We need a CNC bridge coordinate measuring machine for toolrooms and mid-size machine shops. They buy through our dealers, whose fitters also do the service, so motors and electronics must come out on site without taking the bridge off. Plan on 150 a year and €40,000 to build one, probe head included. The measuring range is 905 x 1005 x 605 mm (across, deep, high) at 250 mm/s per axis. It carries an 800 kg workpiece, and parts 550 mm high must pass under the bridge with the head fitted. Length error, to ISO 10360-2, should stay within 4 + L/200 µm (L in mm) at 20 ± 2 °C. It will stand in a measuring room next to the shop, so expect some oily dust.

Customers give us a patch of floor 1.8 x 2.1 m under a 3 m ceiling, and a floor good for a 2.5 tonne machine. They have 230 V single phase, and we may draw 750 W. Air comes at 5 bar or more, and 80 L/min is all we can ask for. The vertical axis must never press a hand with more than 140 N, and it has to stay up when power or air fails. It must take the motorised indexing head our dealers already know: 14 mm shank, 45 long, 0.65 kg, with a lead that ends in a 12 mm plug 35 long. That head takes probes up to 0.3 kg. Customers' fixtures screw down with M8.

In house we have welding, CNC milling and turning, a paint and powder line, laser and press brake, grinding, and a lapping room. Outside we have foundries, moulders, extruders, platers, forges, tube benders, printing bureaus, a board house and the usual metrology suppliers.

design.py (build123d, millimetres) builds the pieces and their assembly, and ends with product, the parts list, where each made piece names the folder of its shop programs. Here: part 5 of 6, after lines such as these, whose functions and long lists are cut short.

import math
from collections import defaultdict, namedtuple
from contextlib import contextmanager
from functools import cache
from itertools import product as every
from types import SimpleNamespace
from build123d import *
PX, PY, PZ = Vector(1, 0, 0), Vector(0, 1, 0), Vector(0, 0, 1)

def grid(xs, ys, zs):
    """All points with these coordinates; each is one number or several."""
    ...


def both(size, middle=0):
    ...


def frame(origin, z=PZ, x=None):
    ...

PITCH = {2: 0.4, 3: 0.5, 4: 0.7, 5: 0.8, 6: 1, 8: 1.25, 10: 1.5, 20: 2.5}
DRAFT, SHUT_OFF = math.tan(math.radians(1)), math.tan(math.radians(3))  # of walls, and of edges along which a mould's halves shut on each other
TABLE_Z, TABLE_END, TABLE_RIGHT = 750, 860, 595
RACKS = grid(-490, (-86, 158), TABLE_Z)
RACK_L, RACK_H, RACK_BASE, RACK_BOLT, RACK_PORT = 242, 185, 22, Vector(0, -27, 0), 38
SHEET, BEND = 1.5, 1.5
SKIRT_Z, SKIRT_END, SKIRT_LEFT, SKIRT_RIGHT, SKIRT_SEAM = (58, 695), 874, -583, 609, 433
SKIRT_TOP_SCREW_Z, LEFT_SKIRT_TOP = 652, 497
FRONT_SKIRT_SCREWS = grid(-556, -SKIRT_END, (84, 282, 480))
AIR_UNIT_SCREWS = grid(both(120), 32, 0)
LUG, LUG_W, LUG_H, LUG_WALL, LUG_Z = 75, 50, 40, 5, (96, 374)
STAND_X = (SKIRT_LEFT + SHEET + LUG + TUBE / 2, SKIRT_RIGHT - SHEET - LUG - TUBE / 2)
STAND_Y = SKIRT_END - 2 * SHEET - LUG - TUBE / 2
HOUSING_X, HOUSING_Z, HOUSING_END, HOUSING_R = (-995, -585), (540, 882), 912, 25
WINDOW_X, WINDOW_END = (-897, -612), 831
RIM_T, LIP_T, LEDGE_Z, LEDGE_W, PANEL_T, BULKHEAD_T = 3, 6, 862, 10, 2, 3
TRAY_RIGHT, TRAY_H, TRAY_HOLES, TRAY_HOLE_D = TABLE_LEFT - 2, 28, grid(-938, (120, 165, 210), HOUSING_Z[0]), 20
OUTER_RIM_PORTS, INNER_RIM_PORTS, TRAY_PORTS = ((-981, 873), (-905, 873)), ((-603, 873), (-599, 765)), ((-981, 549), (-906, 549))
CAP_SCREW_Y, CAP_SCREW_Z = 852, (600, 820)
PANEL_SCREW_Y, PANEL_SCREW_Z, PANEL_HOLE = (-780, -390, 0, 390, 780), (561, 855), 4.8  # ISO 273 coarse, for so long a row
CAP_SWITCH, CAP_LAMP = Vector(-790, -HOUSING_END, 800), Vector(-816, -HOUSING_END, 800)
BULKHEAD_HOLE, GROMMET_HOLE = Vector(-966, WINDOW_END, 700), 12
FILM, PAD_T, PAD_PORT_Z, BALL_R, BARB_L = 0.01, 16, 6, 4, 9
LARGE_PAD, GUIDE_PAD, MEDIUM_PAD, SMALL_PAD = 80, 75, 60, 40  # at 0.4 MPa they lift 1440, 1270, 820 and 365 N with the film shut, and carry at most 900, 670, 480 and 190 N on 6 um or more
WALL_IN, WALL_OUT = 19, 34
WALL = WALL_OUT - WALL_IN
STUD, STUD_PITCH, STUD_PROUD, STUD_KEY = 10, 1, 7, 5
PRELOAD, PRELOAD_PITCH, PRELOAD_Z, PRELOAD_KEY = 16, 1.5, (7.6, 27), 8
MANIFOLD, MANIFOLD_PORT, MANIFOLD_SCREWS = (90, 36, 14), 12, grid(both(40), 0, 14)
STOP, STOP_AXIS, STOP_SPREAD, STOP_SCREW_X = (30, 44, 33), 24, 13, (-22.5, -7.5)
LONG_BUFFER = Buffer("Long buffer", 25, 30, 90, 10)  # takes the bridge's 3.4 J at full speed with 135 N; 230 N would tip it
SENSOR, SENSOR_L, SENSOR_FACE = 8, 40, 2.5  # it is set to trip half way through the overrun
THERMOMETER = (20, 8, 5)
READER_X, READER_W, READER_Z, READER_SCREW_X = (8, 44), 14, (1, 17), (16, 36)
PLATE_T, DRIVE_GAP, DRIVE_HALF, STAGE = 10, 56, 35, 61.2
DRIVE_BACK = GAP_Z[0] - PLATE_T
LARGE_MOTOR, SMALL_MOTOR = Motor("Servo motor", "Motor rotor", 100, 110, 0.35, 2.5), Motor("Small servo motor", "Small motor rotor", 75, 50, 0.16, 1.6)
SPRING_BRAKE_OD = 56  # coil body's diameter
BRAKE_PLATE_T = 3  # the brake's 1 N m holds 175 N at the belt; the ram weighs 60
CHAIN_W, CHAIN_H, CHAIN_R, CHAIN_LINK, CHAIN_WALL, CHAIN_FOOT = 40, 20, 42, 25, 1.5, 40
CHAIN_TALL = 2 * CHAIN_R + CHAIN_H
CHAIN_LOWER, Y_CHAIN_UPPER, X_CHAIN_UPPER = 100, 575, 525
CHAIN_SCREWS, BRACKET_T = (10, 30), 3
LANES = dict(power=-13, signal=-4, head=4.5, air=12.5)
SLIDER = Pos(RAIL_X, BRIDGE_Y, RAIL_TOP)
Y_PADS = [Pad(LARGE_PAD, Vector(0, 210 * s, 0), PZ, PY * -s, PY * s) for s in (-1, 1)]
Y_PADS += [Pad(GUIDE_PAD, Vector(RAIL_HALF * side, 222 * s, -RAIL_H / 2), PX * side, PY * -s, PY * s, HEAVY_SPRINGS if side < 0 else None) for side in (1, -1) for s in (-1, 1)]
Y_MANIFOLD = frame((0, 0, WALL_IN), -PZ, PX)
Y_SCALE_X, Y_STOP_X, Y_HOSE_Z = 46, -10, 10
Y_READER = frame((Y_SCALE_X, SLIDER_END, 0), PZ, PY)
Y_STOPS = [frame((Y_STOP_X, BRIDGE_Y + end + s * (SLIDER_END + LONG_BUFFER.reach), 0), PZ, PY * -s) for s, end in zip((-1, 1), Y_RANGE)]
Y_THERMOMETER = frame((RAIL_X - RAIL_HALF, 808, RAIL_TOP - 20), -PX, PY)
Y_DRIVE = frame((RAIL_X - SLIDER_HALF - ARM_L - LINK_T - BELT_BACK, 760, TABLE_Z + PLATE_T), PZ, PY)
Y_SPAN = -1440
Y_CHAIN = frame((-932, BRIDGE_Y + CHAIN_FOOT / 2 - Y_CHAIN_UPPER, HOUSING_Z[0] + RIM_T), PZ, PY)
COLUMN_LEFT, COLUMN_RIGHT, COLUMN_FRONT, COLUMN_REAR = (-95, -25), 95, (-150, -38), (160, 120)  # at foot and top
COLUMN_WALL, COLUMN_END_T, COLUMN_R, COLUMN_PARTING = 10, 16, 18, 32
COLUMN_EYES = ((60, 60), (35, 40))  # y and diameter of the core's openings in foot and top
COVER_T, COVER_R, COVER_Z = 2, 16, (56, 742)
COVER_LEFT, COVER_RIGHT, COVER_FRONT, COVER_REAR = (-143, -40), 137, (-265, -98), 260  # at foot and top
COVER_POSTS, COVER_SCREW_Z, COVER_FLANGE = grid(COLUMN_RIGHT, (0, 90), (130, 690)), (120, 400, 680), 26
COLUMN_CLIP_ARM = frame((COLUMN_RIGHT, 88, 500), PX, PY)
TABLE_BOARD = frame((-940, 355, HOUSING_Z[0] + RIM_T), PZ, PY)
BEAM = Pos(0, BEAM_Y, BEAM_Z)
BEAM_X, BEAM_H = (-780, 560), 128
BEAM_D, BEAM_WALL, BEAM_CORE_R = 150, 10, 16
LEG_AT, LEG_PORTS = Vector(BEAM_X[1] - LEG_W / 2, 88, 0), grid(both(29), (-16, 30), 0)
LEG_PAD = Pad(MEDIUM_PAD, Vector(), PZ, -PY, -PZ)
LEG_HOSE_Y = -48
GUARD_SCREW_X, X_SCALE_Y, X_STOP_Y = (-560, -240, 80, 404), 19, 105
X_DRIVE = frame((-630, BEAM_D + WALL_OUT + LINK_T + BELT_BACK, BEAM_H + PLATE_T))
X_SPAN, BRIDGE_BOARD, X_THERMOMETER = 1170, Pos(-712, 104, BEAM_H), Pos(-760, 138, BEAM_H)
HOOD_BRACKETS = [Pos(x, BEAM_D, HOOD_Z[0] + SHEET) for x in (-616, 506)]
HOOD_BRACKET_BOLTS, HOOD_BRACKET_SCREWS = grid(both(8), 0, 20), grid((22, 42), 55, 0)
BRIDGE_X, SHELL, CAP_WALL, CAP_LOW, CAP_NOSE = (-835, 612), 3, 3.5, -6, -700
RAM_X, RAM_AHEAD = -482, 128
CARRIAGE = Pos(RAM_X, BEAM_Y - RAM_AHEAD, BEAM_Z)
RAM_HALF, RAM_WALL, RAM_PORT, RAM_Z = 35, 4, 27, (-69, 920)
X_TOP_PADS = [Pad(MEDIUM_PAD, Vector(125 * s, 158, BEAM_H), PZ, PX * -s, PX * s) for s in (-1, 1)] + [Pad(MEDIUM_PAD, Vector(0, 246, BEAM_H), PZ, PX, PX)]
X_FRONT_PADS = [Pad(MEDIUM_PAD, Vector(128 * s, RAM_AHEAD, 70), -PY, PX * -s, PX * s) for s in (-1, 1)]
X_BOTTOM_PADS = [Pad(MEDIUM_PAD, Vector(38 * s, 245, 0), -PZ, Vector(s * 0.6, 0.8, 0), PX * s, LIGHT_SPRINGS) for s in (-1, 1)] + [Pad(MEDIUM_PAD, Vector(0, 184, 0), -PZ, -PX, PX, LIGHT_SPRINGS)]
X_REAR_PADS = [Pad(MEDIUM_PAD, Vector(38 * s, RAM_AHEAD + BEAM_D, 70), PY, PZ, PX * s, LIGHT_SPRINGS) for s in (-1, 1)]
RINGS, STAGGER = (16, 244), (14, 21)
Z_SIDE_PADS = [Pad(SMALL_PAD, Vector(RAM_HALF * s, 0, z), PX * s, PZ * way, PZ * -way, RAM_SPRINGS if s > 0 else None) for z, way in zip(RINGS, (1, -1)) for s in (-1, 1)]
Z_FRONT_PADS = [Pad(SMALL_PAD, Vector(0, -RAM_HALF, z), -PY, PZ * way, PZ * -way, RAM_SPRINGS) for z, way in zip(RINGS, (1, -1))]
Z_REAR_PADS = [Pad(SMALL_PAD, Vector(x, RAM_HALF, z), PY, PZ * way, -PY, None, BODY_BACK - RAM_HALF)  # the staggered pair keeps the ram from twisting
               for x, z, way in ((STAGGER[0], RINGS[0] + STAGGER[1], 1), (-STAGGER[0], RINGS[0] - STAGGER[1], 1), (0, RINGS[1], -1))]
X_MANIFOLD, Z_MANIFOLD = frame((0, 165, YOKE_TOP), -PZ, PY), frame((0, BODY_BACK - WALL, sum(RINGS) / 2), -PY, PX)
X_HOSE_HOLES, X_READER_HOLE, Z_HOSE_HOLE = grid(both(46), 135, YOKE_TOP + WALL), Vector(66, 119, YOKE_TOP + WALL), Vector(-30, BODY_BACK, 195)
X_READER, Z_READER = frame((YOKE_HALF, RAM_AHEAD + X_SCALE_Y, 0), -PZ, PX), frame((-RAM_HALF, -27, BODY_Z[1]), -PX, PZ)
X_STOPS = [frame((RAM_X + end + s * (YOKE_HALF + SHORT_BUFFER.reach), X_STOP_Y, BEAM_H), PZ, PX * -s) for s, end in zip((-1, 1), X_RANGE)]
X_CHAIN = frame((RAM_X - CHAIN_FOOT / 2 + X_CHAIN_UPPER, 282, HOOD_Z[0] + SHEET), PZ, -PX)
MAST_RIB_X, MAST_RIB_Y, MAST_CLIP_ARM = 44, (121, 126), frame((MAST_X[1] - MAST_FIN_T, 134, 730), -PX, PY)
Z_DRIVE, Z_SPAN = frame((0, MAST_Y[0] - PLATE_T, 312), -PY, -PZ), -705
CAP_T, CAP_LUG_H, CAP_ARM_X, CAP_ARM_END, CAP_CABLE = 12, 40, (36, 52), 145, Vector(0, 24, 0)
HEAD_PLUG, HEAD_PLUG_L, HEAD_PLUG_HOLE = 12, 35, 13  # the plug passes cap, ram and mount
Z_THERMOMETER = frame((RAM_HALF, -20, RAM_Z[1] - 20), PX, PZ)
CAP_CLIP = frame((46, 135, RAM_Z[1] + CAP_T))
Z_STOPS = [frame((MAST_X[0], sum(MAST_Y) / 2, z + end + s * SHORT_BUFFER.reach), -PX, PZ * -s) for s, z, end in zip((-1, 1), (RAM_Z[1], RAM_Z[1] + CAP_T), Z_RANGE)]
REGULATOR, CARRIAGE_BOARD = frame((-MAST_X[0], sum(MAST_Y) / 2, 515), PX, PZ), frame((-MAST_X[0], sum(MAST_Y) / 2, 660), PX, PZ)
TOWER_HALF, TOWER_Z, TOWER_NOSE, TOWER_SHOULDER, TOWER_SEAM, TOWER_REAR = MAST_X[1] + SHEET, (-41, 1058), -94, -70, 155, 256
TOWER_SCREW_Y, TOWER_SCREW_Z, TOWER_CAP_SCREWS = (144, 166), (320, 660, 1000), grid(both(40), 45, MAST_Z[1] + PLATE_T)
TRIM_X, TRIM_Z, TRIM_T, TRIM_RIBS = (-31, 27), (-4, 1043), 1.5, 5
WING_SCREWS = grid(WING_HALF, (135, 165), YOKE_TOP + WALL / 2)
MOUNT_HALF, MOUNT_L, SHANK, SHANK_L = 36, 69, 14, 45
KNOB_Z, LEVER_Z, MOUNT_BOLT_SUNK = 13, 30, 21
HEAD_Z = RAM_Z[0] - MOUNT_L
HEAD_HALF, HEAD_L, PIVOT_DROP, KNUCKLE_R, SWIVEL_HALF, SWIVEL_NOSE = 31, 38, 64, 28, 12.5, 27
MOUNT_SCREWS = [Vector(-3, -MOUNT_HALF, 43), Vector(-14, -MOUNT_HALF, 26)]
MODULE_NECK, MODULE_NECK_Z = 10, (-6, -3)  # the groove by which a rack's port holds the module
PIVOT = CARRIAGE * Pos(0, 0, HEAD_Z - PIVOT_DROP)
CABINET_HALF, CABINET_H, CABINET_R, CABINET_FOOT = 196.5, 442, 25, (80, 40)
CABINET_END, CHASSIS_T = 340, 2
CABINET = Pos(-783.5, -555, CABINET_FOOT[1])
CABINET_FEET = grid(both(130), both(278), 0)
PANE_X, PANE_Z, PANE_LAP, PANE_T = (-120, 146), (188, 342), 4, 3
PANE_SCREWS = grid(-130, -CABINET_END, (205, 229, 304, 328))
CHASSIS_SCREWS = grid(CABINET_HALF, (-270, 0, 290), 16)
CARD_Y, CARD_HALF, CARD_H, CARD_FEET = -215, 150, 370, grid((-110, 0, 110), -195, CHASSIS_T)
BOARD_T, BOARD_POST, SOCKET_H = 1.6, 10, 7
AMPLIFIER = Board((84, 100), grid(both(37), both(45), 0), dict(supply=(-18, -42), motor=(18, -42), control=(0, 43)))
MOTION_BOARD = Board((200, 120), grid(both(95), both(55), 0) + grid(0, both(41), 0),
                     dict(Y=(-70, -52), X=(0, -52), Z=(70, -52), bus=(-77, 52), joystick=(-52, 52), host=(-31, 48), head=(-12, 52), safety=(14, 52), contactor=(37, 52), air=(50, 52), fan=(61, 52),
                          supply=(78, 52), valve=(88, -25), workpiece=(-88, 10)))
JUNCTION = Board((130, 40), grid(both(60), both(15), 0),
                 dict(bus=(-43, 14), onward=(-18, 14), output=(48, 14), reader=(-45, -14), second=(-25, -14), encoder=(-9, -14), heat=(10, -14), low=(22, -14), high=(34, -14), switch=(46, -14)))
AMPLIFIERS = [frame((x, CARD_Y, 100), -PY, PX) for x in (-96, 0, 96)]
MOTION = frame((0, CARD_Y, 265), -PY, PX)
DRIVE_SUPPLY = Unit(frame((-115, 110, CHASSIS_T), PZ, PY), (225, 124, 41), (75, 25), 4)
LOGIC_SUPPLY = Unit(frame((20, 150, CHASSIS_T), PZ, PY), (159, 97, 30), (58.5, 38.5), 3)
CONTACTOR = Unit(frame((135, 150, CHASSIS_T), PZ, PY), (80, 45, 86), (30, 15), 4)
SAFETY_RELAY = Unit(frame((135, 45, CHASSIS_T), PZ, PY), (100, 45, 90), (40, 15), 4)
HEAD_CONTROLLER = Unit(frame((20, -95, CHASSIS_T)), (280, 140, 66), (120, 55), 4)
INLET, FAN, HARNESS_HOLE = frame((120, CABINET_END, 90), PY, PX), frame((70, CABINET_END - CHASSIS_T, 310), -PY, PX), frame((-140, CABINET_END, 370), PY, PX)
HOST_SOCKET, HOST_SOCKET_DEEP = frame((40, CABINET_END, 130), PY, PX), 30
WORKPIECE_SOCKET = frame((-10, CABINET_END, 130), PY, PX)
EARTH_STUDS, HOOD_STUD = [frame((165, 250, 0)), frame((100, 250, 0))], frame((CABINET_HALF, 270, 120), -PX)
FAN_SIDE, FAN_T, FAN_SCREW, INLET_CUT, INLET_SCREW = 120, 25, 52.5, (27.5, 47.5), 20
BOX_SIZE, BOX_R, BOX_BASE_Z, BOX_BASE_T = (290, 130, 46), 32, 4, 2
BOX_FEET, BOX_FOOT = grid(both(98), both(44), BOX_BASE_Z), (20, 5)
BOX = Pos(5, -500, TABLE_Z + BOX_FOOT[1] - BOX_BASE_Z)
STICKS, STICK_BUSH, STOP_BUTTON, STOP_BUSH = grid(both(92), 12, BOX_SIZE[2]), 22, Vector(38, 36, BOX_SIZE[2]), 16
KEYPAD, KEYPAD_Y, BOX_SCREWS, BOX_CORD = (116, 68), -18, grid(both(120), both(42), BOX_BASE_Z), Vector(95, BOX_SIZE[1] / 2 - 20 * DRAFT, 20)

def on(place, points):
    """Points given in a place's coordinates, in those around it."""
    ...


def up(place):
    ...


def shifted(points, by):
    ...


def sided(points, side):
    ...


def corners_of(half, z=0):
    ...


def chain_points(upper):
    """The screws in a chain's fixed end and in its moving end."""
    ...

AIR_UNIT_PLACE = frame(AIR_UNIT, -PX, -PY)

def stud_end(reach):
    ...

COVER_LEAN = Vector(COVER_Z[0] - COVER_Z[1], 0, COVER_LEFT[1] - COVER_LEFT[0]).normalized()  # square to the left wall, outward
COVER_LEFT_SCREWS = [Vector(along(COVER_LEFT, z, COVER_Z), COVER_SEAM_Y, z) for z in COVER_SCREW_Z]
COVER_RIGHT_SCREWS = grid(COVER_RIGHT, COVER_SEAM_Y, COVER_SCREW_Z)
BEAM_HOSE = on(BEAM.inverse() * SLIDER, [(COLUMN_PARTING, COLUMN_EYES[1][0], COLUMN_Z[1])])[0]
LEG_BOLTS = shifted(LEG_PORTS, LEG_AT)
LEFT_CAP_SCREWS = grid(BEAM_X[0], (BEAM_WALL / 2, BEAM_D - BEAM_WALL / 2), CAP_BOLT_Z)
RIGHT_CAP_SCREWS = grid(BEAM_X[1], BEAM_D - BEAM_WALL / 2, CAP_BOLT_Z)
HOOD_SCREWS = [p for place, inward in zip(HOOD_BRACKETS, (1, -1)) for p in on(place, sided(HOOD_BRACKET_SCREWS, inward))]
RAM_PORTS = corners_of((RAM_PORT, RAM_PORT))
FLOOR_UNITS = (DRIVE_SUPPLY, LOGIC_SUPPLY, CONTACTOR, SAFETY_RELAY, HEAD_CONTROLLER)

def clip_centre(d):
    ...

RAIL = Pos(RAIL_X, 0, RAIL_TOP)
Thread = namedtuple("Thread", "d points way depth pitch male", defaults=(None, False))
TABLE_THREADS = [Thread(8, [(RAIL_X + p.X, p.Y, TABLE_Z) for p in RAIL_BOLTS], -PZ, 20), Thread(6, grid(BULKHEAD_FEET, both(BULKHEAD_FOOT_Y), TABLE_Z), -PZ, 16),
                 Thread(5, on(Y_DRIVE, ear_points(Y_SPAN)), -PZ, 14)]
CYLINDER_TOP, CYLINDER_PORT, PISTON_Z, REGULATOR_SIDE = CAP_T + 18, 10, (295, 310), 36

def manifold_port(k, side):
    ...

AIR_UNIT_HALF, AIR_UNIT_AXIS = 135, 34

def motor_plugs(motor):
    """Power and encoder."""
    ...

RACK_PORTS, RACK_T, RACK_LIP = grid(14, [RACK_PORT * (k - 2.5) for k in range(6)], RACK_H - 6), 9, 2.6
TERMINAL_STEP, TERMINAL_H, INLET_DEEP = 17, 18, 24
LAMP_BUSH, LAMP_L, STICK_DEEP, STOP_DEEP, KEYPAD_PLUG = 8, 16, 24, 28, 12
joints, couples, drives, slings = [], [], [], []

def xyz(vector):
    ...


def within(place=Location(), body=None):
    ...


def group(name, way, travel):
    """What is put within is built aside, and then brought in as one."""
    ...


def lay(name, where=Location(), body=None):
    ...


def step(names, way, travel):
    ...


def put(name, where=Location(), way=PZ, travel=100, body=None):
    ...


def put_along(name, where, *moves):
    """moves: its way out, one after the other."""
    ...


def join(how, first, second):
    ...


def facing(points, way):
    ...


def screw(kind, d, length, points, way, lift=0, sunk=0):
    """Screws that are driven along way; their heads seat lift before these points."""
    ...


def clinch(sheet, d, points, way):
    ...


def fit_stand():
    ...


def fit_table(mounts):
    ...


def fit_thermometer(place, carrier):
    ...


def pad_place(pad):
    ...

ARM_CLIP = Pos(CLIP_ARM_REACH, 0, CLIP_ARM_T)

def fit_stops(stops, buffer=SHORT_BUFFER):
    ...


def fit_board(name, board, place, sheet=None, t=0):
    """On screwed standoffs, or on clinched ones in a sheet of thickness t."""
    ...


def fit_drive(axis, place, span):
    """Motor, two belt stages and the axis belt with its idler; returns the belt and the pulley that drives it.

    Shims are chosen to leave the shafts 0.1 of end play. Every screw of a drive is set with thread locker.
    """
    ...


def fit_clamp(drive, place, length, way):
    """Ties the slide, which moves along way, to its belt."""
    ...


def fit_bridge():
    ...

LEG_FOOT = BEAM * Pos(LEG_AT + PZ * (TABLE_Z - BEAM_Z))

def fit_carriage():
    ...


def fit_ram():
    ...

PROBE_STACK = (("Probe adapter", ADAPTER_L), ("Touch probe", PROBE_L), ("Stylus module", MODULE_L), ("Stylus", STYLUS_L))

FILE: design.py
def fit_head():
    with within(CARRIAGE * Pos(0, 0, HEAD_Z), "ram"):
        put("Head mount", Location(), -PZ, 30)
        put("Cap screw M5x60", facing(shifted(RAM_PORTS, PZ * MOUNT_BOLT_SUNK), -PZ), -PZ, 90)
        screw("Button", 3, 6, MOUNT_SCREWS, PY)
        pivot = Pos(0, 0, -PIVOT_DROP)
        with group("head", -PZ, 60):  # it is plugged in below the mount; the lead's slack then goes back up the ram
            step(lay("Head body") + lay("Head knuckle", pivot, "knuckle") + lay("Head swivel", pivot, "swivel"), -PZ, 60)
            put("Head plug", CAP_CABLE, PZ, 10)
        put("Clamp knob", frame((MOUNT_HALF, 0, KNOB_Z), PX), PX, 40)
        put("Clamp lever", frame((-MOUNT_HALF, 0, LEVER_Z), -PX, PZ), -PX, 40)
    with within(PIVOT, "swivel"):
        drop, stack = SWIVEL_NOSE, []
        for name, length in PROBE_STACK:
            stack.append(put(name, Pos(0, 0, -drop), -PZ, 20))
            drop += length
    join("magnet", stack[1], stack[2])


def fit_chain(name, place, upper, floor, way, fixed_body, moving_body):
    fixed, moving = chain_points(upper)
    with within(place):
        chain = put(name, Location(), way, 100, moving_body)
        with within(body=moving_body):
            screw("Button", 4, 8, moving, -PZ, BRACKET_T)
        put("Chain nut plate", Pos(0, 0, CHAIN_WALL), PZ, 25, fixed_body)
    slings.append([chain[0], fixed_body, moving_body])

    def fix():
        with within(place, fixed_body):
            screw("Button", 4, 10, fixed, PZ, floor)
    return fix


def fit_housing(plates):
    bulkheads, inside = [], SHEET + BULKHEAD_T
    for side, name in ((-1, "Front bulkhead"), (1, "Rear bulkhead")):
        with group(name.lower(), PY * side, 100):
            bulkheads += put(name)
            clinch(bulkheads[-1:], 4, grid(HOUSING_X[0] + inside, side * CAP_SCREW_Y, CAP_SCREW_Z), PX)
            clinch(bulkheads[-1:], 4, grid(HOUSING_X[1] - inside, side * CAP_SCREW_Y, CAP_SCREW_Z[1]), -PX)
    screw("Cap", 6, 16, TABLE_THREADS[1].points, -PZ, BULKHEAD_T)
    for side in (-1, 1):
        put("Bulkhead grommet", frame((BULKHEAD_HOLE.X, side * BULKHEAD_HOLE.Y, BULKHEAD_HOLE.Z), PY * -side), PY * -side, 10)
    with group("tray", -PZ, 60):
        tray = put("Chain tray")
        put("Tray grommet", facing(TRAY_HOLES, -PZ), -PZ, 10)
        fit_board("Junction board", JUNCTION, TABLE_BOARD, tray, RIM_T)
    put("Outer rim", Location(), -PX, 130)
    put("Inner rim", Location(), PX, 60)
    for side in (-1, 1):
        screw("Cap", 4, 12, [Vector(x, side * WINDOW_END, z) for x, z in OUTER_RIM_PORTS + INNER_RIM_PORTS + TRAY_PORTS], PY * -side, BULKHEAD_T)
    fit_chain("Y chain", Y_CHAIN, Y_CHAIN_UPPER, RIM_T, PY, "base", "bridge")()
    for name, bulkhead, plate in zip(("Front guideway bellows", "Rear guideway bellows"), bulkheads, plates):
        bellows = put(name, Location(), PZ, 40, "bridge")
        join("glue", bellows, [bulkhead, plate])  # self-adhesive hook-and-loop strips, which pull apart for service
        slings.append([bellows[0], "base", "bridge"])
    put("Housing panel", Pos(HOUSING_X[0], 0, 0), -PX, 30)
    screw("Button", 4, 8, grid(HOUSING_X[0], PANEL_SCREW_Y, PANEL_SCREW_Z), PX)
    for side, name in ((-1, "Front housing cap"), (1, "Rear housing cap")):
        with group(name.lower(), PY * side, 120):
            cap = put(name)
            join("weld", put("Housing cap top", Pos(sum(HOUSING_X) / 2, side * HOUSING_END, HOUSING_Z[1]) * Rot(0, 0, 90 - 90 * side), PZ, 20), cap)
            if side < 0:
                join("snap", put("Servo switch", frame(CAP_SWITCH, -PY), -PY, 30), cap)
                put("Pilot lamp", frame(CAP_LAMP, -PY), -PY, 30)
                put("Lamp nut", frame(CAP_LAMP + PY * SHEET, PY), PY, 30)
        screw("Button", 4, 8, grid(HOUSING_X[0], side * CAP_SCREW_Y, CAP_SCREW_Z), PX)
        screw("Button", 4, 8, grid(HOUSING_X[1], side * CAP_SCREW_Y, CAP_SCREW_Z[1]), -PX)


def fit_bridge_covers(plates):
    with within(SLIDER, "bridge"):
        put("Cover standoff", facing(COVER_POSTS, PX), PX, 20)
        with group("column cover", -PY, 480):
            join("weld", put("Column cover"), put("Column cover top", Pos(0, 0, COVER_Z[1]), PZ, 20))
        screw("Button", 4, 8, COVER_POSTS, -PX, COVER_RIGHT - COLUMN_RIGHT)
        with group("column rear panel", PY, 40):
            panel = put("Column rear panel")
            for points, outward in ((COVER_RIGHT_SCREWS, PX), (COVER_LEFT_SCREWS, COVER_LEAN)):
                clinch(panel, 4, shifted(points, outward * (-2 * COVER_T)), -outward)
        screw("Button", 4, 6, COVER_RIGHT_SCREWS, -PX)
        screw("Button", 4, 6, COVER_LEFT_SCREWS, -COVER_LEAN)
    with within(CARRIAGE, "carriage"):
        cover = put("Tower cover", Location(), -PY, 280)
        join("glue", put("Tower trim", Pos(0, TOWER_NOSE, TRIM_Z[0]), -PY, 20), cover)
        for side, name in ((-1, "Left wing cover"), (1, "Right wing cover")):
            put(name, Location(), PX * side, 120)
            put("Cap screw M4x12", facing(shifted(sided(WING_SCREWS, side), PX * side * SHELL), PX * side), PX * side, 40)
    with within(BEAM, "bridge"):
        fit_board("Junction board", JUNCTION, BRIDGE_BOARD)
        for place in HOOD_BRACKETS:
            put("Beam cover bracket", place, PY, 20)
            screw("Button", 4, 12, on(place, HOOD_BRACKET_BOLTS), -PY, BRACKET_T)
        fix_chain = fit_chain("X chain", X_CHAIN, X_CHAIN_UPPER, SHEET, -PY, "bridge", "carriage")
        with group("beam cover", PY, 300):
            join("glue", put("Beam cover"), put("Upper bellows guide", Location(), -PZ, 40))
        screw("Button", 4, 6, HOOD_SCREWS, PZ, SHEET)
        fix_chain()
        cloths = [put(name, Location(), PX * side, travel, "carriage") for name, side, travel in (("Left beam bellows", -1, 320), ("Right beam bellows", 1, 1060))]
        caps = put("Left beam cap", Location(), -PX, 200) + put("Right beam cap", Location(), PX, 60)
        screw("Cap", 5, 12, LEFT_CAP_SCREWS[:2], PX, CAP_WALL)
        for points, way in ((LEFT_CAP_SCREWS[2:], -PX), (RIGHT_CAP_SCREWS, PX)):
            put("Cap screw M5x12", facing(shifted(points, way * SHELL), way), way, 70)
        for bellows, cap, plate in zip(cloths, caps, plates):
            join("glue", bellows, [cap, plate])  # hook-and-loop strips
            slings.append([bellows[0], "bridge", "carriage"])
    with within(CARRIAGE, "carriage"):
        put("Tower rear cover", Location(), PY, 130)
        for side in (-1, 1):
            screw("Button", 4, 6, grid(side * TOWER_HALF, TOWER_SCREW_Y, TOWER_SCREW_Z), PX * -side)
        put("Tower cap", Pos(0, 0, TOWER_Z[1]), PZ, 30)
        screw("Cap", 4, 12, TOWER_CAP_SCREWS, -PZ, SHELL)


def fit_skirts():
    inner = SKIRT_END - 2 * SHEET
    with group("left skirt", -PX, 80):
        skirt = put("Left skirt")
        clinch(skirt, 5, shifted(FRONT_SKIRT_SCREWS, PY * 2 * SHEET), PY)
        clinch(skirt, 5, shifted(on(AIR_UNIT_PLACE, AIR_UNIT_SCREWS), PX * SHEET), PX)
    screw("Button", 5, 8, grid(SKIRT_LEFT, both(STAND_Y), LUG_Z), PX)
    with within(AIR_UNIT_PLACE):
        put("Air service unit", Location(), PZ, 60)
        screw("Button", 5, 8, AIR_UNIT_SCREWS, -PZ, 3)
    with group("rear skirt", PY, 60):
        clinch(put("Rear skirt"), 5, grid(STAND_X[1], inner, SKIRT_TOP_SCREW_Z), -PY)
    screw("Button", 5, 8, grid(STAND_X[0], inner + SHEET, LUG_Z), -PY)
    with group("front skirt", -PY, 100):
        panel = put("Recess panel")
        clinch(panel, 5, grid(STAND_X[1], -inner, SKIRT_TOP_SCREW_Z), PY)
        join("weld", put("Front skirt", Location(), -PY, 80), panel)
    screw("Button", 5, 8, FRONT_SKIRT_SCREWS, PY)
    with group("side skirt", PX, 220):
        join("weld", put("Side skirt"), put("Skirt ledge", Pos(0, 0, SKIRT_Z[1]), PZ, 20))
    for side in (-1, 1):
        screw("Button", 5, 8, grid(STAND_X[1], side * SKIRT_END, LUG_Z + (SKIRT_TOP_SCREW_Z,)), PY * -side)
    screw("Button", 5, 8, grid(SKIRT_RIGHT, both(STAND_Y), LUG_Z), -PX)


def fit_earth(sheet, place, t):
    with within(place):
        join("press", put("Earth stud", Location(), -PZ, 15), sheet)
        put("Earth terminal", Pos(0, 0, t), PZ, 15)
        put("Nylon nut", Pos(0, 0, t + 0.8), PZ, 15)


def fit_cabinet():
    t = CHASSIS_T
    with within(CABINET), group("cabinet", -PY, 750):
        chassis = put("Cabinet chassis")
        for side in (-1, 1):
            clinch(chassis, 4, sided(shifted(CHASSIS_SCREWS, PX * (-SHEET - t)), side), PX * -side)
        clinch(chassis, 4, shifted(CARD_FEET, PZ * -t), -PZ)
        clinch(chassis, 4, on(FAN, corners_of((FAN_SCREW, FAN_SCREW), -t)), PY)
        clinch(chassis, 3, on(INLET, grid(both(INLET_SCREW), 0, -t)), -PY)
        for stud in EARTH_STUDS:  # one for the inlet's earth alone, one for the hood's lead
            fit_earth(chassis, stud, t)
        put("Cabinet foot", [Pos(p) * Rot(0, 0, 45) for p in CABINET_FEET], -PZ, 20)
        screw("Cap", 8, 12, CABINET_FEET, -PZ, t)
        for name, unit in zip(("Drive supply", "Logic supply", "Safety contactor", "Safety relay", "Head controller"), FLOOR_UNITS):
            with within(unit.place):
                put(name)
                screw("Button", unit.screw, 2 * unit.screw - 2, corners_of(unit.holes), PZ, t)
        with within(FAN):
            put("Fan", Location(), PZ, 40)
            screw("Cap", 4, 30, corners_of((FAN_SCREW, FAN_SCREW), FAN_T), -PZ)
        with within(INLET):
            put("Mains inlet", Location(), PZ, 40)
            screw("Countersunk", 3, 8, grid(both(INLET_SCREW), 0, 3), -PZ)
        put("Host socket", HOST_SOCKET, PY, 40)
        put("Host socket nut", frame(HOST_SOCKET.position - PY * t, -PY), -PY, 40)
        put("Workpiece socket", WORKPIECE_SOCKET, PY, 40)
        put("Workpiece socket nut", frame(WORKPIECE_SOCKET.position - PY * t, -PY), -PY, 40)
        put("Harness gland", HARNESS_HOLE, PY, 30)
        put("Harness gland nut", frame(HARNESS_HOLE.position - PY * t, -PY), -PY, 30)
        with group("cards", PZ, 100):
            plate = put("Card plate")
            for place in AMPLIFIERS:
                fit_board("Servo amplifier", AMPLIFIER, place, plate, t)
            fit_board("Motion board", MOTION_BOARD, MOTION, plate, t)
        screw("Button", 4, 6, CARD_FEET, -PZ, t)
        with group("hood", -PY, 720):
            hood, front = put("Cabinet hood"), SHEET - CABINET_END
            top = put("Cabinet top", Pos(0, 0, CABINET_H), PZ, 20)
            join("weld", top, hood)
            fit_earth(hood, HOOD_STUD, SHEET)
            join("glue", put("Cabinet pane", Pos(0, front, 0), PY, 30), hood)
            put("Pane clamp", Pos(PANE_SCREWS[0].X, front + PANE_T, 0), PY, 30)
            screw("Button", 3, 8, PANE_SCREWS, PY)
        for side in (-1, 1):
            screw("Button", 4, 6, sided(CHASSIS_SCREWS, side), PX * -side)
    join("rests", put("Filter mat", CABINET * Pos(0, 0, CABINET_H), -PY, 300), top)  # the fan draws the air in through it


KEYPAD_PLACE = Pos(0, KEYPAD_Y, BOX_SIZE[2])


def fit_accessories():
    racks = put("Stylus rack", RACKS)
    screw("Cap", 8, 35, shifted(RACKS, RACK_BOLT), -PZ, RACK_BASE)
    for name, rack, ports in (("Short spare stylus", 0, (0, 1, 3, 4)), ("Short spare stylus", 1, (0,)), ("Spare stylus", 1, (3, 4, 5))):
        join("rests", put(name, [RACKS[rack] + RACK_PORTS[k] - PZ * MODULE_NECK_Z[1] for k in ports], PX, 40), [racks[rack]])
    with within(BOX), group("joystick box", PZ, 60):
        case = put("Joystick case")
        put("Joystick", STICKS, PZ, 40)
        put("Joystick nut", facing(shifted(STICKS, PZ * -SHELL), -PZ), -PZ, 50)
        step(lay("Stop button", STOP_BUTTON) + lay("Stop button head", STOP_BUTTON), PZ, 40)
        put("Stop button nut", frame(STOP_BUTTON - PZ * SHELL, -PZ), -PZ, 50)
        join("glue", put("Keypad", KEYPAD_PLACE, PZ, 30), case)
        out = (PY + PZ * DRAFT).normalized()
        put("Cord gland", frame(BOX_CORD, out), out, 15)
        put_along("Cord gland nut", frame(BOX_CORD - out * SHELL, -out), out * -8, PZ * -50)
        base = put("Joystick base", Pos(0, 0, BOX_BASE_Z), -PZ, 20)
        put("Tapping screw", facing(BOX_SCREWS, -PZ), -PZ, 15)
        feet = put("Rubber foot", BOX_FEET, -PZ, 10)
        join("glue", feet, base)
    join("rests", feet, ["Granite table-1"])


def fit_machine():
    """Returns the buffers at the ends of each slide."""
    rail = fit_table(fit_stand())
    y_drive = fit_drive("Y", Y_DRIVE, Y_SPAN)
    y_clamp, y_plates = fit_bridge()
    fit_thermometer(Y_THERMOMETER, rail)
    x_clamp, x_plates = fit_carriage()
    buffers = {"Z": fit_ram()}
    with within(BEAM, "bridge"):
        buffers["X"] = fit_stops(X_STOPS)
        x_drive = fit_drive("X", X_DRIVE, X_SPAN)
    with within(RAIL):
        buffers["Y"] = fit_stops(Y_STOPS, LONG_BUFFER)
    for drive, clamp, body, way in ((x_drive, x_clamp, "carriage", PX), (y_drive, y_clamp, "bridge", PY)):
        with within(body=body):
            fit_clamp(drive, clamp, 12, way)
    fit_housing(y_plates)
    fit_bridge_covers(x_plates)
    fit_head()
    fit_skirts()
    fit_cabinet()
    fit_accessories()
    return buffers


# ---------------------------------------------------------------- Cables and hoses
cables = []
WIRE, HOSE, EARTH = "black rubber", "#2f6fc0 plastic", "#7fb000 plastic"
CHAIN_CORE = 11.5  # from a chain's outside to the cables in it


def run(body, place, *points):
    return [(body, p) for p in on(place, points)]

def cable(d, finish, corners):
    """Straight runs between corners, which are rounded to three diameters where there is room."""
    points, radius = [p for _, p in corners], 3.2 * d
    legs = [b - a for a, b in zip(points, points[1:])]
    wanted = [0] + [radius * math.tan(math.radians(min(a.get_angle(b), 170)) / 2) for a, b in zip(legs, legs[1:])] + [0]
    room = [min(1, leg.length / max(a + b, 1e-6)) for leg, a, b in zip(legs, wanted, wanted[1:])]
    back = [length * min(room[max(k - 1, 0):k + 1]) for k, length in enumerate(wanted)]
    through = []
    for k, leg in enumerate(legs):
        way = leg.normalized()
        for body, p in ((corners[k][0], points[k] + way * back[k]), (corners[k + 1][0], points[k + 1] - way * back[k + 1])):
            if not through or (p - Vector(through[-1][1])).length > 1:
                through.append([body, [round(v, 1) for v in p], xyz(way)])
    cables.append({"d": d, "finish": finish, "through": through})


def socket(body, place, board, name, reach=25):
    x, y = board.sockets[name]
    mouth = BOARD_POST + BOARD_T + SOCKET_H
    return run(body, place, (x, y, mouth), (x, y, mouth + reach))


def terminal(unit, k, reach=25):
    """The kth screw terminal from the middle of a unit on the cabinet's floor."""
    x = (unit.size[0] - TERMINAL_STEP) / 2
    return run("base", CABINET * unit.place, (x, 9.5 * k, TERMINAL_H), (x, 9.5 * k, unit.size[2] + reach))


def motor_plug(body, drive, k, reach):
    plug = motor_plugs(LARGE_MOTOR if body == "base" else SMALL_MOTOR)[k] + Vector(-2 * STAGE, 0, DRIVE_BACK)
    return run(body, drive, plug, plug + PY * reach)


def thermometer(body, place, reach):
    return run(body, place, PZ * THERMOMETER[2], PZ * (THERMOMETER[2] + reach))


def limit(body, place, reach=14):
    tail = Vector(SENSOR_FACE - SENSOR_L, STOP_SPREAD, STOP_AXIS)
    return run(body, place, tail, tail - PX * reach)


def reader(body, place, reach=14):
    tail = Vector(READER_X[1], 0, sum(READER_Z) / 2)
    return run(body, place, tail, tail + PX * reach)


def through_chain(place, upper, lane, fixed, moving):
    y, low, high, bend = LANES[lane], CHAIN_CORE, CHAIN_TALL - CHAIN_CORE, CHAIN_CORE - CHAIN_TALL / 2
    arc = [(bend * math.sin(a), y, CHAIN_TALL / 2 + bend * math.cos(a)) for a in (math.radians(30 * k) for k in range(7))]
    return run(fixed, place, (CHAIN_LOWER + 30, y, low), *arc, (15, y, high)) + run(moving, place, (upper - CHAIN_FOOT, y, high), (upper + 8, y, high))


def in_cabinet(*points):
    return run("base", CABINET, *points)


def card(name, reach=25):
    return socket("base", CABINET * MOTION, MOTION_BOARD, name, reach)


def amplifier(k, name, reach=25):
    return socket("base", CABINET * AMPLIFIERS[k], AMPLIFIER, name, reach)


def leave_cabinet(start, k):
    """From a socket over the card plate and out through the kth place in the harness gland."""
    x, y, _ = on(CABINET.inverse(), [start[-1][1]])[0]
    hole, over = HARNESS_HOLE.position + Vector(13, 0, 0).rotate(Axis.Y, 45 * k), CARD_H + 20 + 4 * k
    return start + in_cabinet((x, y, over), (x, CARD_Y + 60, over), hole - PY * 90, hole + PY * 80)


def up_through_tray(hole, aside, top=50):
    foot = TRAY_HOLES[hole] + PX * aside
    return run("base", Location(), foot - PZ * 120, foot + PZ * top)


def wire_cabinet():
    def inlet(k):
        return run("base", CABINET * INLET, (7 * k, -13, -INLET_DEEP), (7 * k, -13, -INLET_DEEP - 25))

    def earth(stud, t):
        return run("base", CABINET * stud, (0, 18, t + 2.2), (0, 42, t + 2.2), (0, 42, t + 30))

    def round_the_cards(side, z):
        return in_cabinet((side * 172, -20, z), (side * 172, CARD_Y - 45, z))

    cable(6, WIRE, inlet(-1) + terminal(LOGIC_SUPPLY, -3, 70)[::-1])
    cable(6, WIRE, inlet(1) + terminal(CONTACTOR, -1)[::-1])
    cable(6, WIRE, terminal(CONTACTOR, 0, 45) + terminal(DRIVE_SUPPLY, -4, 90)[::-1])
    cable(3, EARTH, inlet(0) + earth(EARTH_STUDS[0], CHASSIS_T)[::-1])
    cable(3, EARTH, earth(EARTH_STUDS[1], CHASSIS_T) + earth(HOOD_STUD, SHEET)[::-1])
    for k in range(3):
        cable(5, WIRE, terminal(DRIVE_SUPPLY, k + 1, 45 + 6 * k) + round_the_cards(-1, 74 + 6 * k) + amplifier(k, "supply")[::-1])
        cable(3, "grey plastic", card("YXZ"[k], 15) + amplifier(k, "control", 15)[::-1])
    cable(5, WIRE, terminal(LOGIC_SUPPLY, 2, 120) + round_the_cards(1, 317) + card("supply")[::-1])
    cable(4, WIRE, terminal(LOGIC_SUPPLY, 3, 80) + terminal(HEAD_CONTROLLER, 4, 45)[::-1])
    cable(4, WIRE, terminal(CONTACTOR, 1, 80) + round_the_cards(1, 335) + card("contactor", 32)[::-1])
    cable(6, WIRE, terminal(SAFETY_RELAY, 0, 100) + round_the_cards(1, 355) + card("safety", 40)[::-1])
    cable(3, WIRE, run("base", CABINET * WORKPIECE_SOCKET, PZ * -LAMP_L, PZ * -70) + in_cabinet((-40, 200, 220), (-172, CARD_Y + 60, 280), (-172, CARD_Y - 48, 280)) + card("workpiece")[::-1])
    cable(4, WIRE, terminal(HEAD_CONTROLLER, -4, 60) + in_cabinet((172, CARD_Y + 20, 290), (172, CARD_Y - 50, 290)) + card("head", 32)[::-1])
    cable(3, WIRE, run("base", CABINET * FAN, (FAN_SIDE / 2, 20, 12), (FAN_SIDE / 2 + 30, 20, 12)) + round_the_cards(1, 345) + card("fan")[::-1])
    cable(4, "grey plastic", run("base", CABINET * HOST_SOCKET, PZ * -HOST_SOCKET_DEEP, PZ * -80) + in_cabinet((0, 200, 230), (-172, CARD_Y + 60, 300), (-172, CARD_Y - 55, 300)) + card("host", 36)[::-1])
    for k, name, tail, out in ((5, "valve", (108, 44, AIR_UNIT_AXIS + 12), PZ), (6, "air", (108, -62, AIR_UNIT_AXIS), -PY)):  # valve coil and pressure switch
        cable(4, WIRE, leave_cabinet(card(name, 18 + k), k) + run("base", AIR_UNIT_PLACE, Vector(tail) + out * 40, tail))


def wire_joystick_box():
    floor, top = 4, TABLE_Z + 4
    plug = KEYPAD_PLACE.position - PZ * KEYPAD_PLUG
    for k, end in enumerate(shifted(STICKS, PZ * -STICK_DEEP) + [STOP_BUTTON - PZ * STOP_DEEP]):
        at = plug + PX * (-8, 8, 3)[k]
        cable(2, WIRE, run("base", BOX, end, (end.X, end.Y, 10), (at.X, at.Y, 10), at))
    cable(6.6, WIRE, run("base", BOX, plug - PX * 2, (-2, KEYPAD_Y, 13), (70, -15, 13), (BOX_CORD.X, 30, BOX_CORD.Z), BOX_CORD + PY * 55)
          + run("base", Location(), (215, -380, top), (215, -540, top), (135, -660, top), (110, -884, top), (108, -884, 560), (130, -884, 380), (149, -876, 243), (142, -850, 120),
                (125, -824, 38), (60, -760, floor), (60, -80, floor), (-915, -80, floor), (-915, -80, 400))
          + leave_cabinet(card("joystick"), 7)[::-1])


def through_clip(body, place, d, across, way, reach=40):
    """A straight run through a P-clip, across from its middle."""
    middle = clip_centre(d) + across
    return run(body, place, middle - PY * way * reach, middle + PY * way * reach)


def up_the_column(across):
    return through_clip("bridge", SLIDER * COLUMN_CLIP_ARM * ARM_CLIP, 16, across, 1)


def climb(lane):
    """From the Y chain's moving end past the belt, into the column's cover and up behind the column."""
    k = ("air", "head", "signal", "power").index(lane)
    y, x = 48 + 12 * k, -13 * k
    start = on(SLIDER.inverse() * Y_CHAIN, [(0, LANES[lane], CHAIN_TALL - CHAIN_CORE)])[0]
    behind = run("bridge", SLIDER, (-125, y, 70), (-115, 215, 90), (90, 215, 380)) + up_the_column((PX * -4.6, PZ * 4.6, PZ * -4.6, PX * 4.4)[k])
    return run("bridge", SLIDER, (start.X, y, start.Z), (-161, y, -125), (-161, y, -35), (-127, y, 7)), behind + run("bridge", SLIDER, (x + 30, 225, 660), (x + 30, 225, 740))


def over_the_beam(lane):
    """Through the X chain, and forward over the beam into the tower."""
    k = ("air", "head", "signal", "power").index(lane)
    y = RAM_AHEAD + X_CHAIN.position.Y - LANES[lane]
    rise = run("carriage", CARRIAGE, (-56, y, 111), (-56, y, 190 + 10 * k))
    return through_chain(BEAM * X_CHAIN, X_CHAIN_UPPER, lane, "bridge", "carriage") + rise + run("carriage", CARRIAGE, (-56, 135 + 12 * k, 190 + 10 * k))


def along_the_tray(lane):
    y = X_CHAIN.position.Y - LANES[lane]
    return run("bridge", BEAM, (-735, y, 32), (-640, y, 30))


def hanging_loop(aside, over=0):
    """From the clip on the mast to the clip on the ram's cap."""
    (x0, y0, z0), (x1, _, z1) = (on(place, [clip_centre(10)])[0] + PX * aside for place in (MAST_CLIP_ARM * ARM_CLIP, CAP_CLIP))
    y0, y1, z1 = y0 + over, 170 + over, z1 + over
    fixed = run("carriage", CARRIAGE, (x0, y0, z0 + 70), (x0, y0, 590), (x1, y1, 590), (x1, y1, 640))
    return fixed + run("ram", CARRIAGE, (x1, y1, RAM_Z[1] - 40), (x1, y1, z1), (x1, 25, z1))


def wire_axes():
    def y_chain(lane):
        return through_chain(Y_CHAIN, Y_CHAIN_UPPER, lane, "base", "bridge") + sum(climb(lane), [])

    def table(name, reach=25):
        return socket("base", TABLE_BOARD, JUNCTION, name, reach)[::-1]

    def bridge(name, reach=30):
        return socket("bridge", BEAM * BRIDGE_BOARD, JUNCTION, name, reach)[::-1]

    def carriage(name, reach=25):
        return socket("carriage", CARRIAGE * CARRIAGE_BOARD, JUNCTION, name, reach)[::-1]

    def fixed(*points):
        return run("base", Location(), *points)

    def on_beam(*points):
        return run("bridge", BEAM, *points)

    def in_tower(*points):
        return run("carriage", CARRIAGE, *points)

    x_drive, z_drive, gutter = BEAM * X_DRIVE, CARRIAGE * Z_DRIVE, -968
    cable(5, WIRE, leave_cabinet(amplifier(0, "motor", 40), 0) + up_through_tray(2, -3.5, 60) + fixed((-984, 290, 629), (-984, 590, 629)) + motor_plug("base", Y_DRIVE, 0, 16)[::-1])
    for k, way in ((1, -1), (2, 1)):  # X and Z motors, side by side in the power lane
        start = leave_cabinet(amplifier(k, "motor", 40), k) + up_through_tray(1, 3 * way)
        trunk = [(body, p + Vector(2.3, 0, 2.3) * way) for body, p in y_chain("power")]
        if k == 1:
            cable(4.5, WIRE, start + trunk + motor_plug("bridge", x_drive, 0, 26)[::-1])
        else:
            cable(4.5, WIRE, start + trunk + along_the_tray("power") + over_the_beam("power") + in_tower((52, 171, 235), (52, 171, 320), (52, 176, 380)) + motor_plug("carriage", z_drive, 0, 20)[::-1])
    cable(6, "grey plastic", leave_cabinet(card("bus"), 3) + up_through_tray(2, 3, 46) + table("bus"))
    cable(6, "grey plastic", table("onward", 38)[::-1] + fixed((-928, 130, 600)) + y_chain("signal") + on_beam((-741, 265, 215)) + bridge("bus", 68))
    cable(6, "grey plastic", bridge("onward", 85)[::-1] + on_beam((-722, 286, 232), (-722, 286, 30)) + over_the_beam("signal") + in_tower((-56, 159, 560), (-25, 150, 616)) + carriage("bus"))
    cable(6, WIRE, terminal(HEAD_CONTROLLER, 0, 60) + leave_cabinet(in_cabinet((100, -150, 300)), 4)[-2:] + up_through_tray(0, 3.3) + y_chain("head") + along_the_tray("head") + over_the_beam("head")
          + in_tower((-56, 147, 500), (-45, 200, 780)) + hanging_loop(-1.9)
          + run("ram", CARRIAGE, (45, 20, RAM_Z[1] + 55), CAP_CABLE + PZ * (RAM_Z[1] + 55), CAP_CABLE + PZ * (HEAD_Z + HEAD_PLUG_L)))

    cable(4, WIRE, motor_plug("base", Y_DRIVE, 1, 14) + fixed((-984, 560, 596)) + table("encoder"))
    side_lead = grid(SENSOR_FACE - SENSOR_L + 3.5, STOP_SPREAD, (STOP_AXIS - SENSOR / 2, 6))
    front, rear = (run("base", RAIL * place, *side_lead) for place in Y_STOPS)
    (_, y0, z), (_, y1, _) = front[-1][1], rear[-1][1]
    cable(3, WIRE, front + fixed((gutter, y0, z), (gutter, y0 + 10, 550), (gutter, 250, 550), (gutter, 290, 600)) + table("low", 38))
    cable(3, WIRE, rear + fixed((gutter, y1, z), (gutter, y1 - 6, 560), (gutter, 470, 560), (-945, 440, 590)) + table("high"))
    cable(2, WIRE, thermometer("base", Y_THERMOMETER, 136) + fixed((gutter + 7, Y_THERMOMETER.position.Y, 556), (gutter + 7, 470, 556), (-940, 440, 604)) + table("heat", 42))
    cable(2, WIRE, thermometer("bridge", BEAM * X_THERMOMETER, 48) + bridge("heat", 34))
    cable(2, WIRE, carriage("heat")[::-1] + in_tower((-25, 150, 700), (-35, 204, 785)) + hanging_loop(1.2, 3.3) + run("ram", CARRIAGE, (60, -20, RAM_Z[1] + 20)) + thermometer("ram", CARRIAGE * Z_THERMOMETER, 20)[::-1])
    for tail, name, x in ((CAP_SWITCH + PY * 17, "switch", BULKHEAD_HOLE.X + 1.7), (CAP_LAMP + PY * LAMP_L, "output", BULKHEAD_HOLE.X - 1.7)):
        z = BULKHEAD_HOLE.Z
        cable(3, WIRE, fixed(tail, tail + PY * 25, (x, tail.Y + 25, z), (x, -790, z), (x, -790, 555), (x, 250, 555), (x, 290, 606)) + table(name, 44))

    cable(4, WIRE, run("bridge", SLIDER * Y_READER, (38, -READER_W / 2, 9), (38, -70, 9)) + run("bridge", SLIDER, (116, 195, 9), (116, 195, 400)) + up_the_column(Vector()) + run("bridge", SLIDER, (45, 225, 640)) + on_beam((-700, 265, 200)) + bridge("reader", 53))
    cable(4, WIRE, motor_plug("bridge", x_drive, 1, 20) + on_beam((-768, 259, 30), (-768, 259, 190)) + bridge("encoder", 43))
    cable(3, WIRE, limit("bridge", BEAM * X_STOPS[0], 10) + on_beam((-646.5, X_STOP_Y + STOP_SPREAD, 185)) + bridge("low", 38))
    way_in = LEG_BOLTS[-1]  # the far limit switch's cable lies inside the beam
    cable(3, WIRE, limit("bridge", BEAM * X_STOPS[1], 16) + on_beam(way_in + PZ * 160, way_in + PZ * 45, (520, 92, 12), (-700, 92, 12), (-795, 110, 100), (-795, 110, 192)) + bridge("high", 45))

    hole = X_READER_HOLE
    cable(4, WIRE, reader("carriage", CARRIAGE * X_READER) + in_tower((128, 140, -30), (84, hole.Y, -26), (84, hole.Y, 5), (hole.X, hole.Y, 40), (hole.X, hole.Y, 235), (-45, 134, 245), (-45, 134, 560), (-25, 134, 600)) + carriage("second"))
    cable(4, WIRE, reader("carriage", CARRIAGE * Z_READER) + in_tower((-50, 40, 420), (-50, 40, 600)) + carriage("reader", 18))
    cable(4, WIRE, motor_plug("carriage", z_drive, 1, 14) + in_tower((46, 209, 520), (-10, 180, 620)) + carriage("encoder", 32))
    cable(3, WIRE, limit("carriage", CARRIAGE * Z_STOPS[0], 9) + in_tower((44, 135, 255), (-42, 140, 255), (-42, 140, 640), (-25, 140, 670)) + carriage("low"))
    cable(3, WIRE, limit("carriage", CARRIAGE * Z_STOPS[1], 25) + in_tower((20, 130, 1031), (-25, 130, 1000)) + carriage("high"))
    outlet = Vector(-STAGE, -SPRING_BRAKE_OD / 2 - 14.5, DRIVE_BACK - BRAKE_PLATE_T - 14.4)
    cable(3, WIRE, run("carriage", z_drive, outlet, outlet - PY * 10) + in_tower((-52, 163, 690)) + carriage("output", 32))


def plumb():
    def port(body, place, k, side, reach=14):
        tip = manifold_port(k, side) + PY * side * BARB_L
        return run(body, place, tip, tip + PY * side * reach)

    def barb(body, place, pad, reach=14):
        tip = Vector(pad.size / 2 + BARB_L, 0, PAD_PORT_Z)
        return run(body, place * pad_place(pad), tip + PX * reach, tip)

    def slider(*points):
        return run("bridge", SLIDER, *points)

    def carriage(*points):
        return run("carriage", CARRIAGE, *points)

    y_block, x_block, z_block, regulator = SLIDER * Y_MANIFOLD, CARRIAGE * X_MANIFOLD, CARRIAGE * Z_MANIFOLD, CARRIAGE * REGULATOR
    outlet, (low, high) = Vector(AIR_UNIT_HALF + BARB_L, 0, AIR_UNIT_AXIS), climb("air")
    cable(6, HOSE, run("base", AIR_UNIT_PLACE, outlet, outlet + PX * 156) + up_through_tray(0, -3.3) + through_chain(Y_CHAIN, Y_CHAIN_UPPER, "air", "base", "bridge")
          + low[:-1] + slider((-150, 48, Y_HOSE_Z), (-70, 48, Y_HOSE_Z)) + port("bridge", y_block, 0, -1, 21)[::-1])
    cable(6, HOSE, port("bridge", y_block, 0, 1, 21) + slider((-70, -48, Y_HOSE_Z), (-128, -48, Y_HOSE_Z), (-125, -48, 70)) + high + along_the_tray("air") + over_the_beam("air")[:-1]
          + carriage((-46, 175, 190), (-46, 135, 190)) + port("carriage", x_block, 0, -1, 19)[::-1])
    cable(6, HOSE, port("carriage", x_block, 0, 1, 19) + carriage((46, 135, 195), (-30, 135, 195)) + port("carriage", z_block, 0, 1, 38)[::-1])
    for pad in Y_PADS:
        side, end = (pad.spot.X > 0) - (pad.spot.X < 0), math.copysign(1, pad.spot.Y)
        round_the_rail = slider((side * 84.5, end * 80, 11), (side * 84, end * 120, -40)) if side else []
        cable(4, HOSE, port("bridge", y_block, {-1: 1, 0: 2, 1: 4}[side], -end, 35) + round_the_rail + barb("bridge", SLIDER, pad, 25))
    eye, shoe = Vector(COLUMN_PARTING, COLUMN_EYES[0][0], 12), Vector(0, LEG_HOSE_Y, 0)
    cable(4, HOSE, port("bridge", y_block, 5, -1) + slider(eye, eye + PZ * 100) + run("bridge", BEAM, BEAM_HOSE - PZ * 100, BEAM_HOSE + PZ * 40, LEG_AT + Vector(0, 8, 40), LEG_AT + Vector(0, 8, -100))
          + run("bridge", LEG_FOOT, shoe + PZ * 150) + barb("bridge", LEG_FOOT, LEG_PAD, abs(LEG_HOSE_Y) - MEDIUM_PAD / 2 - BARB_L))

    front, rear, over = RAM_AHEAD - WALL_IN / 2, RAM_AHEAD + BEAM_D + WALL_IN / 2, BEAM_H + 10
    for k, s in enumerate((-1, 1)):
        for number, reach, pad, way in ((1, 28, X_FRONT_PADS[k], [(s * 55, front, over), (s * 55, front, 70)]), (2, 25, X_TOP_PADS[k], []),
                                        (3, 31, X_BOTTOM_PADS[k], [(s * 58, rear, over), (s * 75, rear, 100), (s * 75, rear, 30)]), (4, 20, X_REAR_PADS[k], [(s * 47, rear, over)])):
            cable(4, HOSE, port("carriage", x_block, number, s, reach) + carriage(*way) + barb("carriage", CARRIAGE, pad))
    cable(4, HOSE, port("carriage", x_block, 5, 1, 36) + barb("carriage", CARRIAGE, X_TOP_PADS[2], 24))
    cable(4, HOSE, port("carriage", x_block, 5, -1, 37) + carriage((-64, rear, over), (-80, rear, 100), (-80, rear, -9)) + barb("carriage", CARRIAGE, X_BOTTOM_PADS[2], 41))

    gap = RAM_HALF + WALL_IN / 2
    for side, reach, rings in ((1, 29, (Z_SIDE_PADS[2], Z_REAR_PADS[2], Z_FRONT_PADS[1], Z_SIDE_PADS[3])), (-1, 18, (Z_REAR_PADS[1], Z_SIDE_PADS[0], Z_REAR_PADS[0], Z_FRONT_PADS[0], Z_SIDE_PADS[1]))):
        level = sum(RINGS) / 2 + side * (MANIFOLD[1] / 2 + BARB_L + reach)
        for k, pad in enumerate(rings, 6 - len(rings)):
            way = [(pad.up.X * gap, gap, level)] if pad.up.X else [(gap, gap, level), (gap, -gap, level)] if pad.up.Y < 0 else []
            end = barb("carriage", CARRIAGE, pad, abs(pad.spot.Z - level) - pad.size / 2 - BARB_L)
            cable(4, HOSE, port("carriage", z_block, k, side, reach) + carriage(*way) + end)
    inlet, outlet = (Vector(side * (REGULATOR_SIDE / 2 + BARB_L), 0, REGULATOR_SIDE / 2) for side in (-1, 1))
    cable(4, HOSE, port("carriage", z_block, 1, 1) + carriage((-44, 56, 215), (-50, 56, 300), (-50, 56, 440)) + run("carriage", regulator, inlet - PX * 25, inlet))
    nose = Vector(CYLINDER_PORT + BARB_L, 0, RAM_Z[1] + CAP_T + 9)
    cable(4, HOSE, run("carriage", regulator, outlet, outlet + PX * 22) + carriage((-15, 100, 572), (-15, 190, 590), (-15, 200, 790)) + hanging_loop(2.9) + run("ram", CARRIAGE, nose + PX * 35, nose))


def wire_machine():
    wire_cabinet()
    wire_joystick_box()
    wire_axes()
    plumb()
    return cables


# ---------------------------------------------------------------- The list of pieces
LIGHT, DARK, BLACK = "#c4c4bc paint", "#4a4a4c paint", "black paint"
STEEL, SHEET_STEEL, STAINLESS = "mild steel S235", "steel DC01", "stainless steel 304"
PLATE, PROFILE, LIGHT_SHEET, CASTING = "aluminium 6061-T6", "aluminium 6063-T6", "aluminium 5052-H32", "aluminium A356"
HARD_ANODISED = "#9a9c9a anodised aluminium"
MADE = [
    (STEEL, BLACK, "Stand leg, Stand side rail, Stand cross rail, Jack plate, Skirt lug, Floor plate"),
    (SHEET_STEEL, LIGHT, "Front skirt, Recess panel, Side skirt, Skirt ledge, Rear skirt, Left skirt, Front housing cap, Rear housing cap, Housing cap top, Cabinet hood, Cabinet top"),
    (SHEET_STEEL, "zinc steel", "Front bulkhead, Rear bulkhead, Cabinet chassis, Card plate, Pane clamp, Joystick base, Beam cover bracket"),
    (SHEET_STEEL, "steel", "Brake plate"),
    (STEEL, "zinc steel", "Keeper strip"),
    (PROFILE, LIGHT, "Outer rim, Inner rim, Chain tray, Leg"),
    (PROFILE, "aluminium", "Left mast, Right mast"),
    (PROFILE, "#3c3c3e anodised aluminium", "Tower trim"),
    (PROFILE, HARD_ANODISED, "Scale guard"),
    (PROFILE, "#161618 anodised aluminium", "Lower bellows guide, Upper bellows guide"),
    (PLATE, HARD_ANODISED, "Beam, Ram, Large air pad, Guide air pad, Medium air pad, Small air pad"),
    (PLATE, LIGHT, "Leg shoe"),
    (PLATE, "#161618 anodised aluminium", "Head mount"),
    (PLATE, "aluminium", "Drive front plate, Drive back plate, Drive post, Idler plate, Tensioner, End stop, Tip catch, Clip arm, Drive arm, Ram strap, Carriage top plate, "
                         "Carriage bottom plate, Carriage rear plate, Tower plate, Ram cap"),
    (CASTING, "aluminium", "Slider, Column, Carriage body"),
    (LIGHT_SHEET, LIGHT, "Housing panel, Column cover, Column cover top, Column rear panel, Beam cover, Tower cover, Ram wiper plate, Leg hatch"),
    (LIGHT_SHEET, DARK, "Tower rear cover"),
    (LIGHT_SHEET, "aluminium", "Y bellows plate, X bellows plate, Y chain bracket, X chain bracket"),
    (STAINLESS, "stainless steel", "Belt link, Reader bracket"),
    ("stainless steel 303", "stainless steel", "Table insert"),
    ("alloy steel 42CrMo4", "blackened steel", "Ball stud, Long ball stud, Preload plunger, Preload screw"),
    ("steel C45", "steel", "Output shaft, Middle shaft, Diamond pin"),
    ("ABS", LIGHT, "Left beam cap, Right beam cap, Left wing cover, Right wing cover, Tower cap"),
    ("ABS", "#deddd0 plastic", "Joystick case"),
    ("acrylic", "#0c0c0e plastic", "Cabinet pane"),
    ("foam", "black foam", "Filter mat"),
    ("FR4", "green", "Servo amplifier, Motion board, Junction board"),
]


def listed(threads):
    return [{"male": t.male, "d": t.d, "pitch": t.pitch or PITCH[t.d], "from": xyz(p), "to": xyz(Vector(p) + t.way * t.depth)} for t in threads for p in t.points]


def seat_threads(pads, place=Location()):
    return [Thread(PRELOAD if pad.springs else STUD, on(place, [pad.spot + pad.up * pad.reach]), up(place * frame(pad.spot, -pad.up)), WALL, PRELOAD_PITCH if pad.springs else STUD_PITCH) for pad in pads]


def stud_threads(reach, length):
    return [Thread(STUD, [(0, 0, stud_end(reach))], -PZ, length, STUD_PITCH, True)]
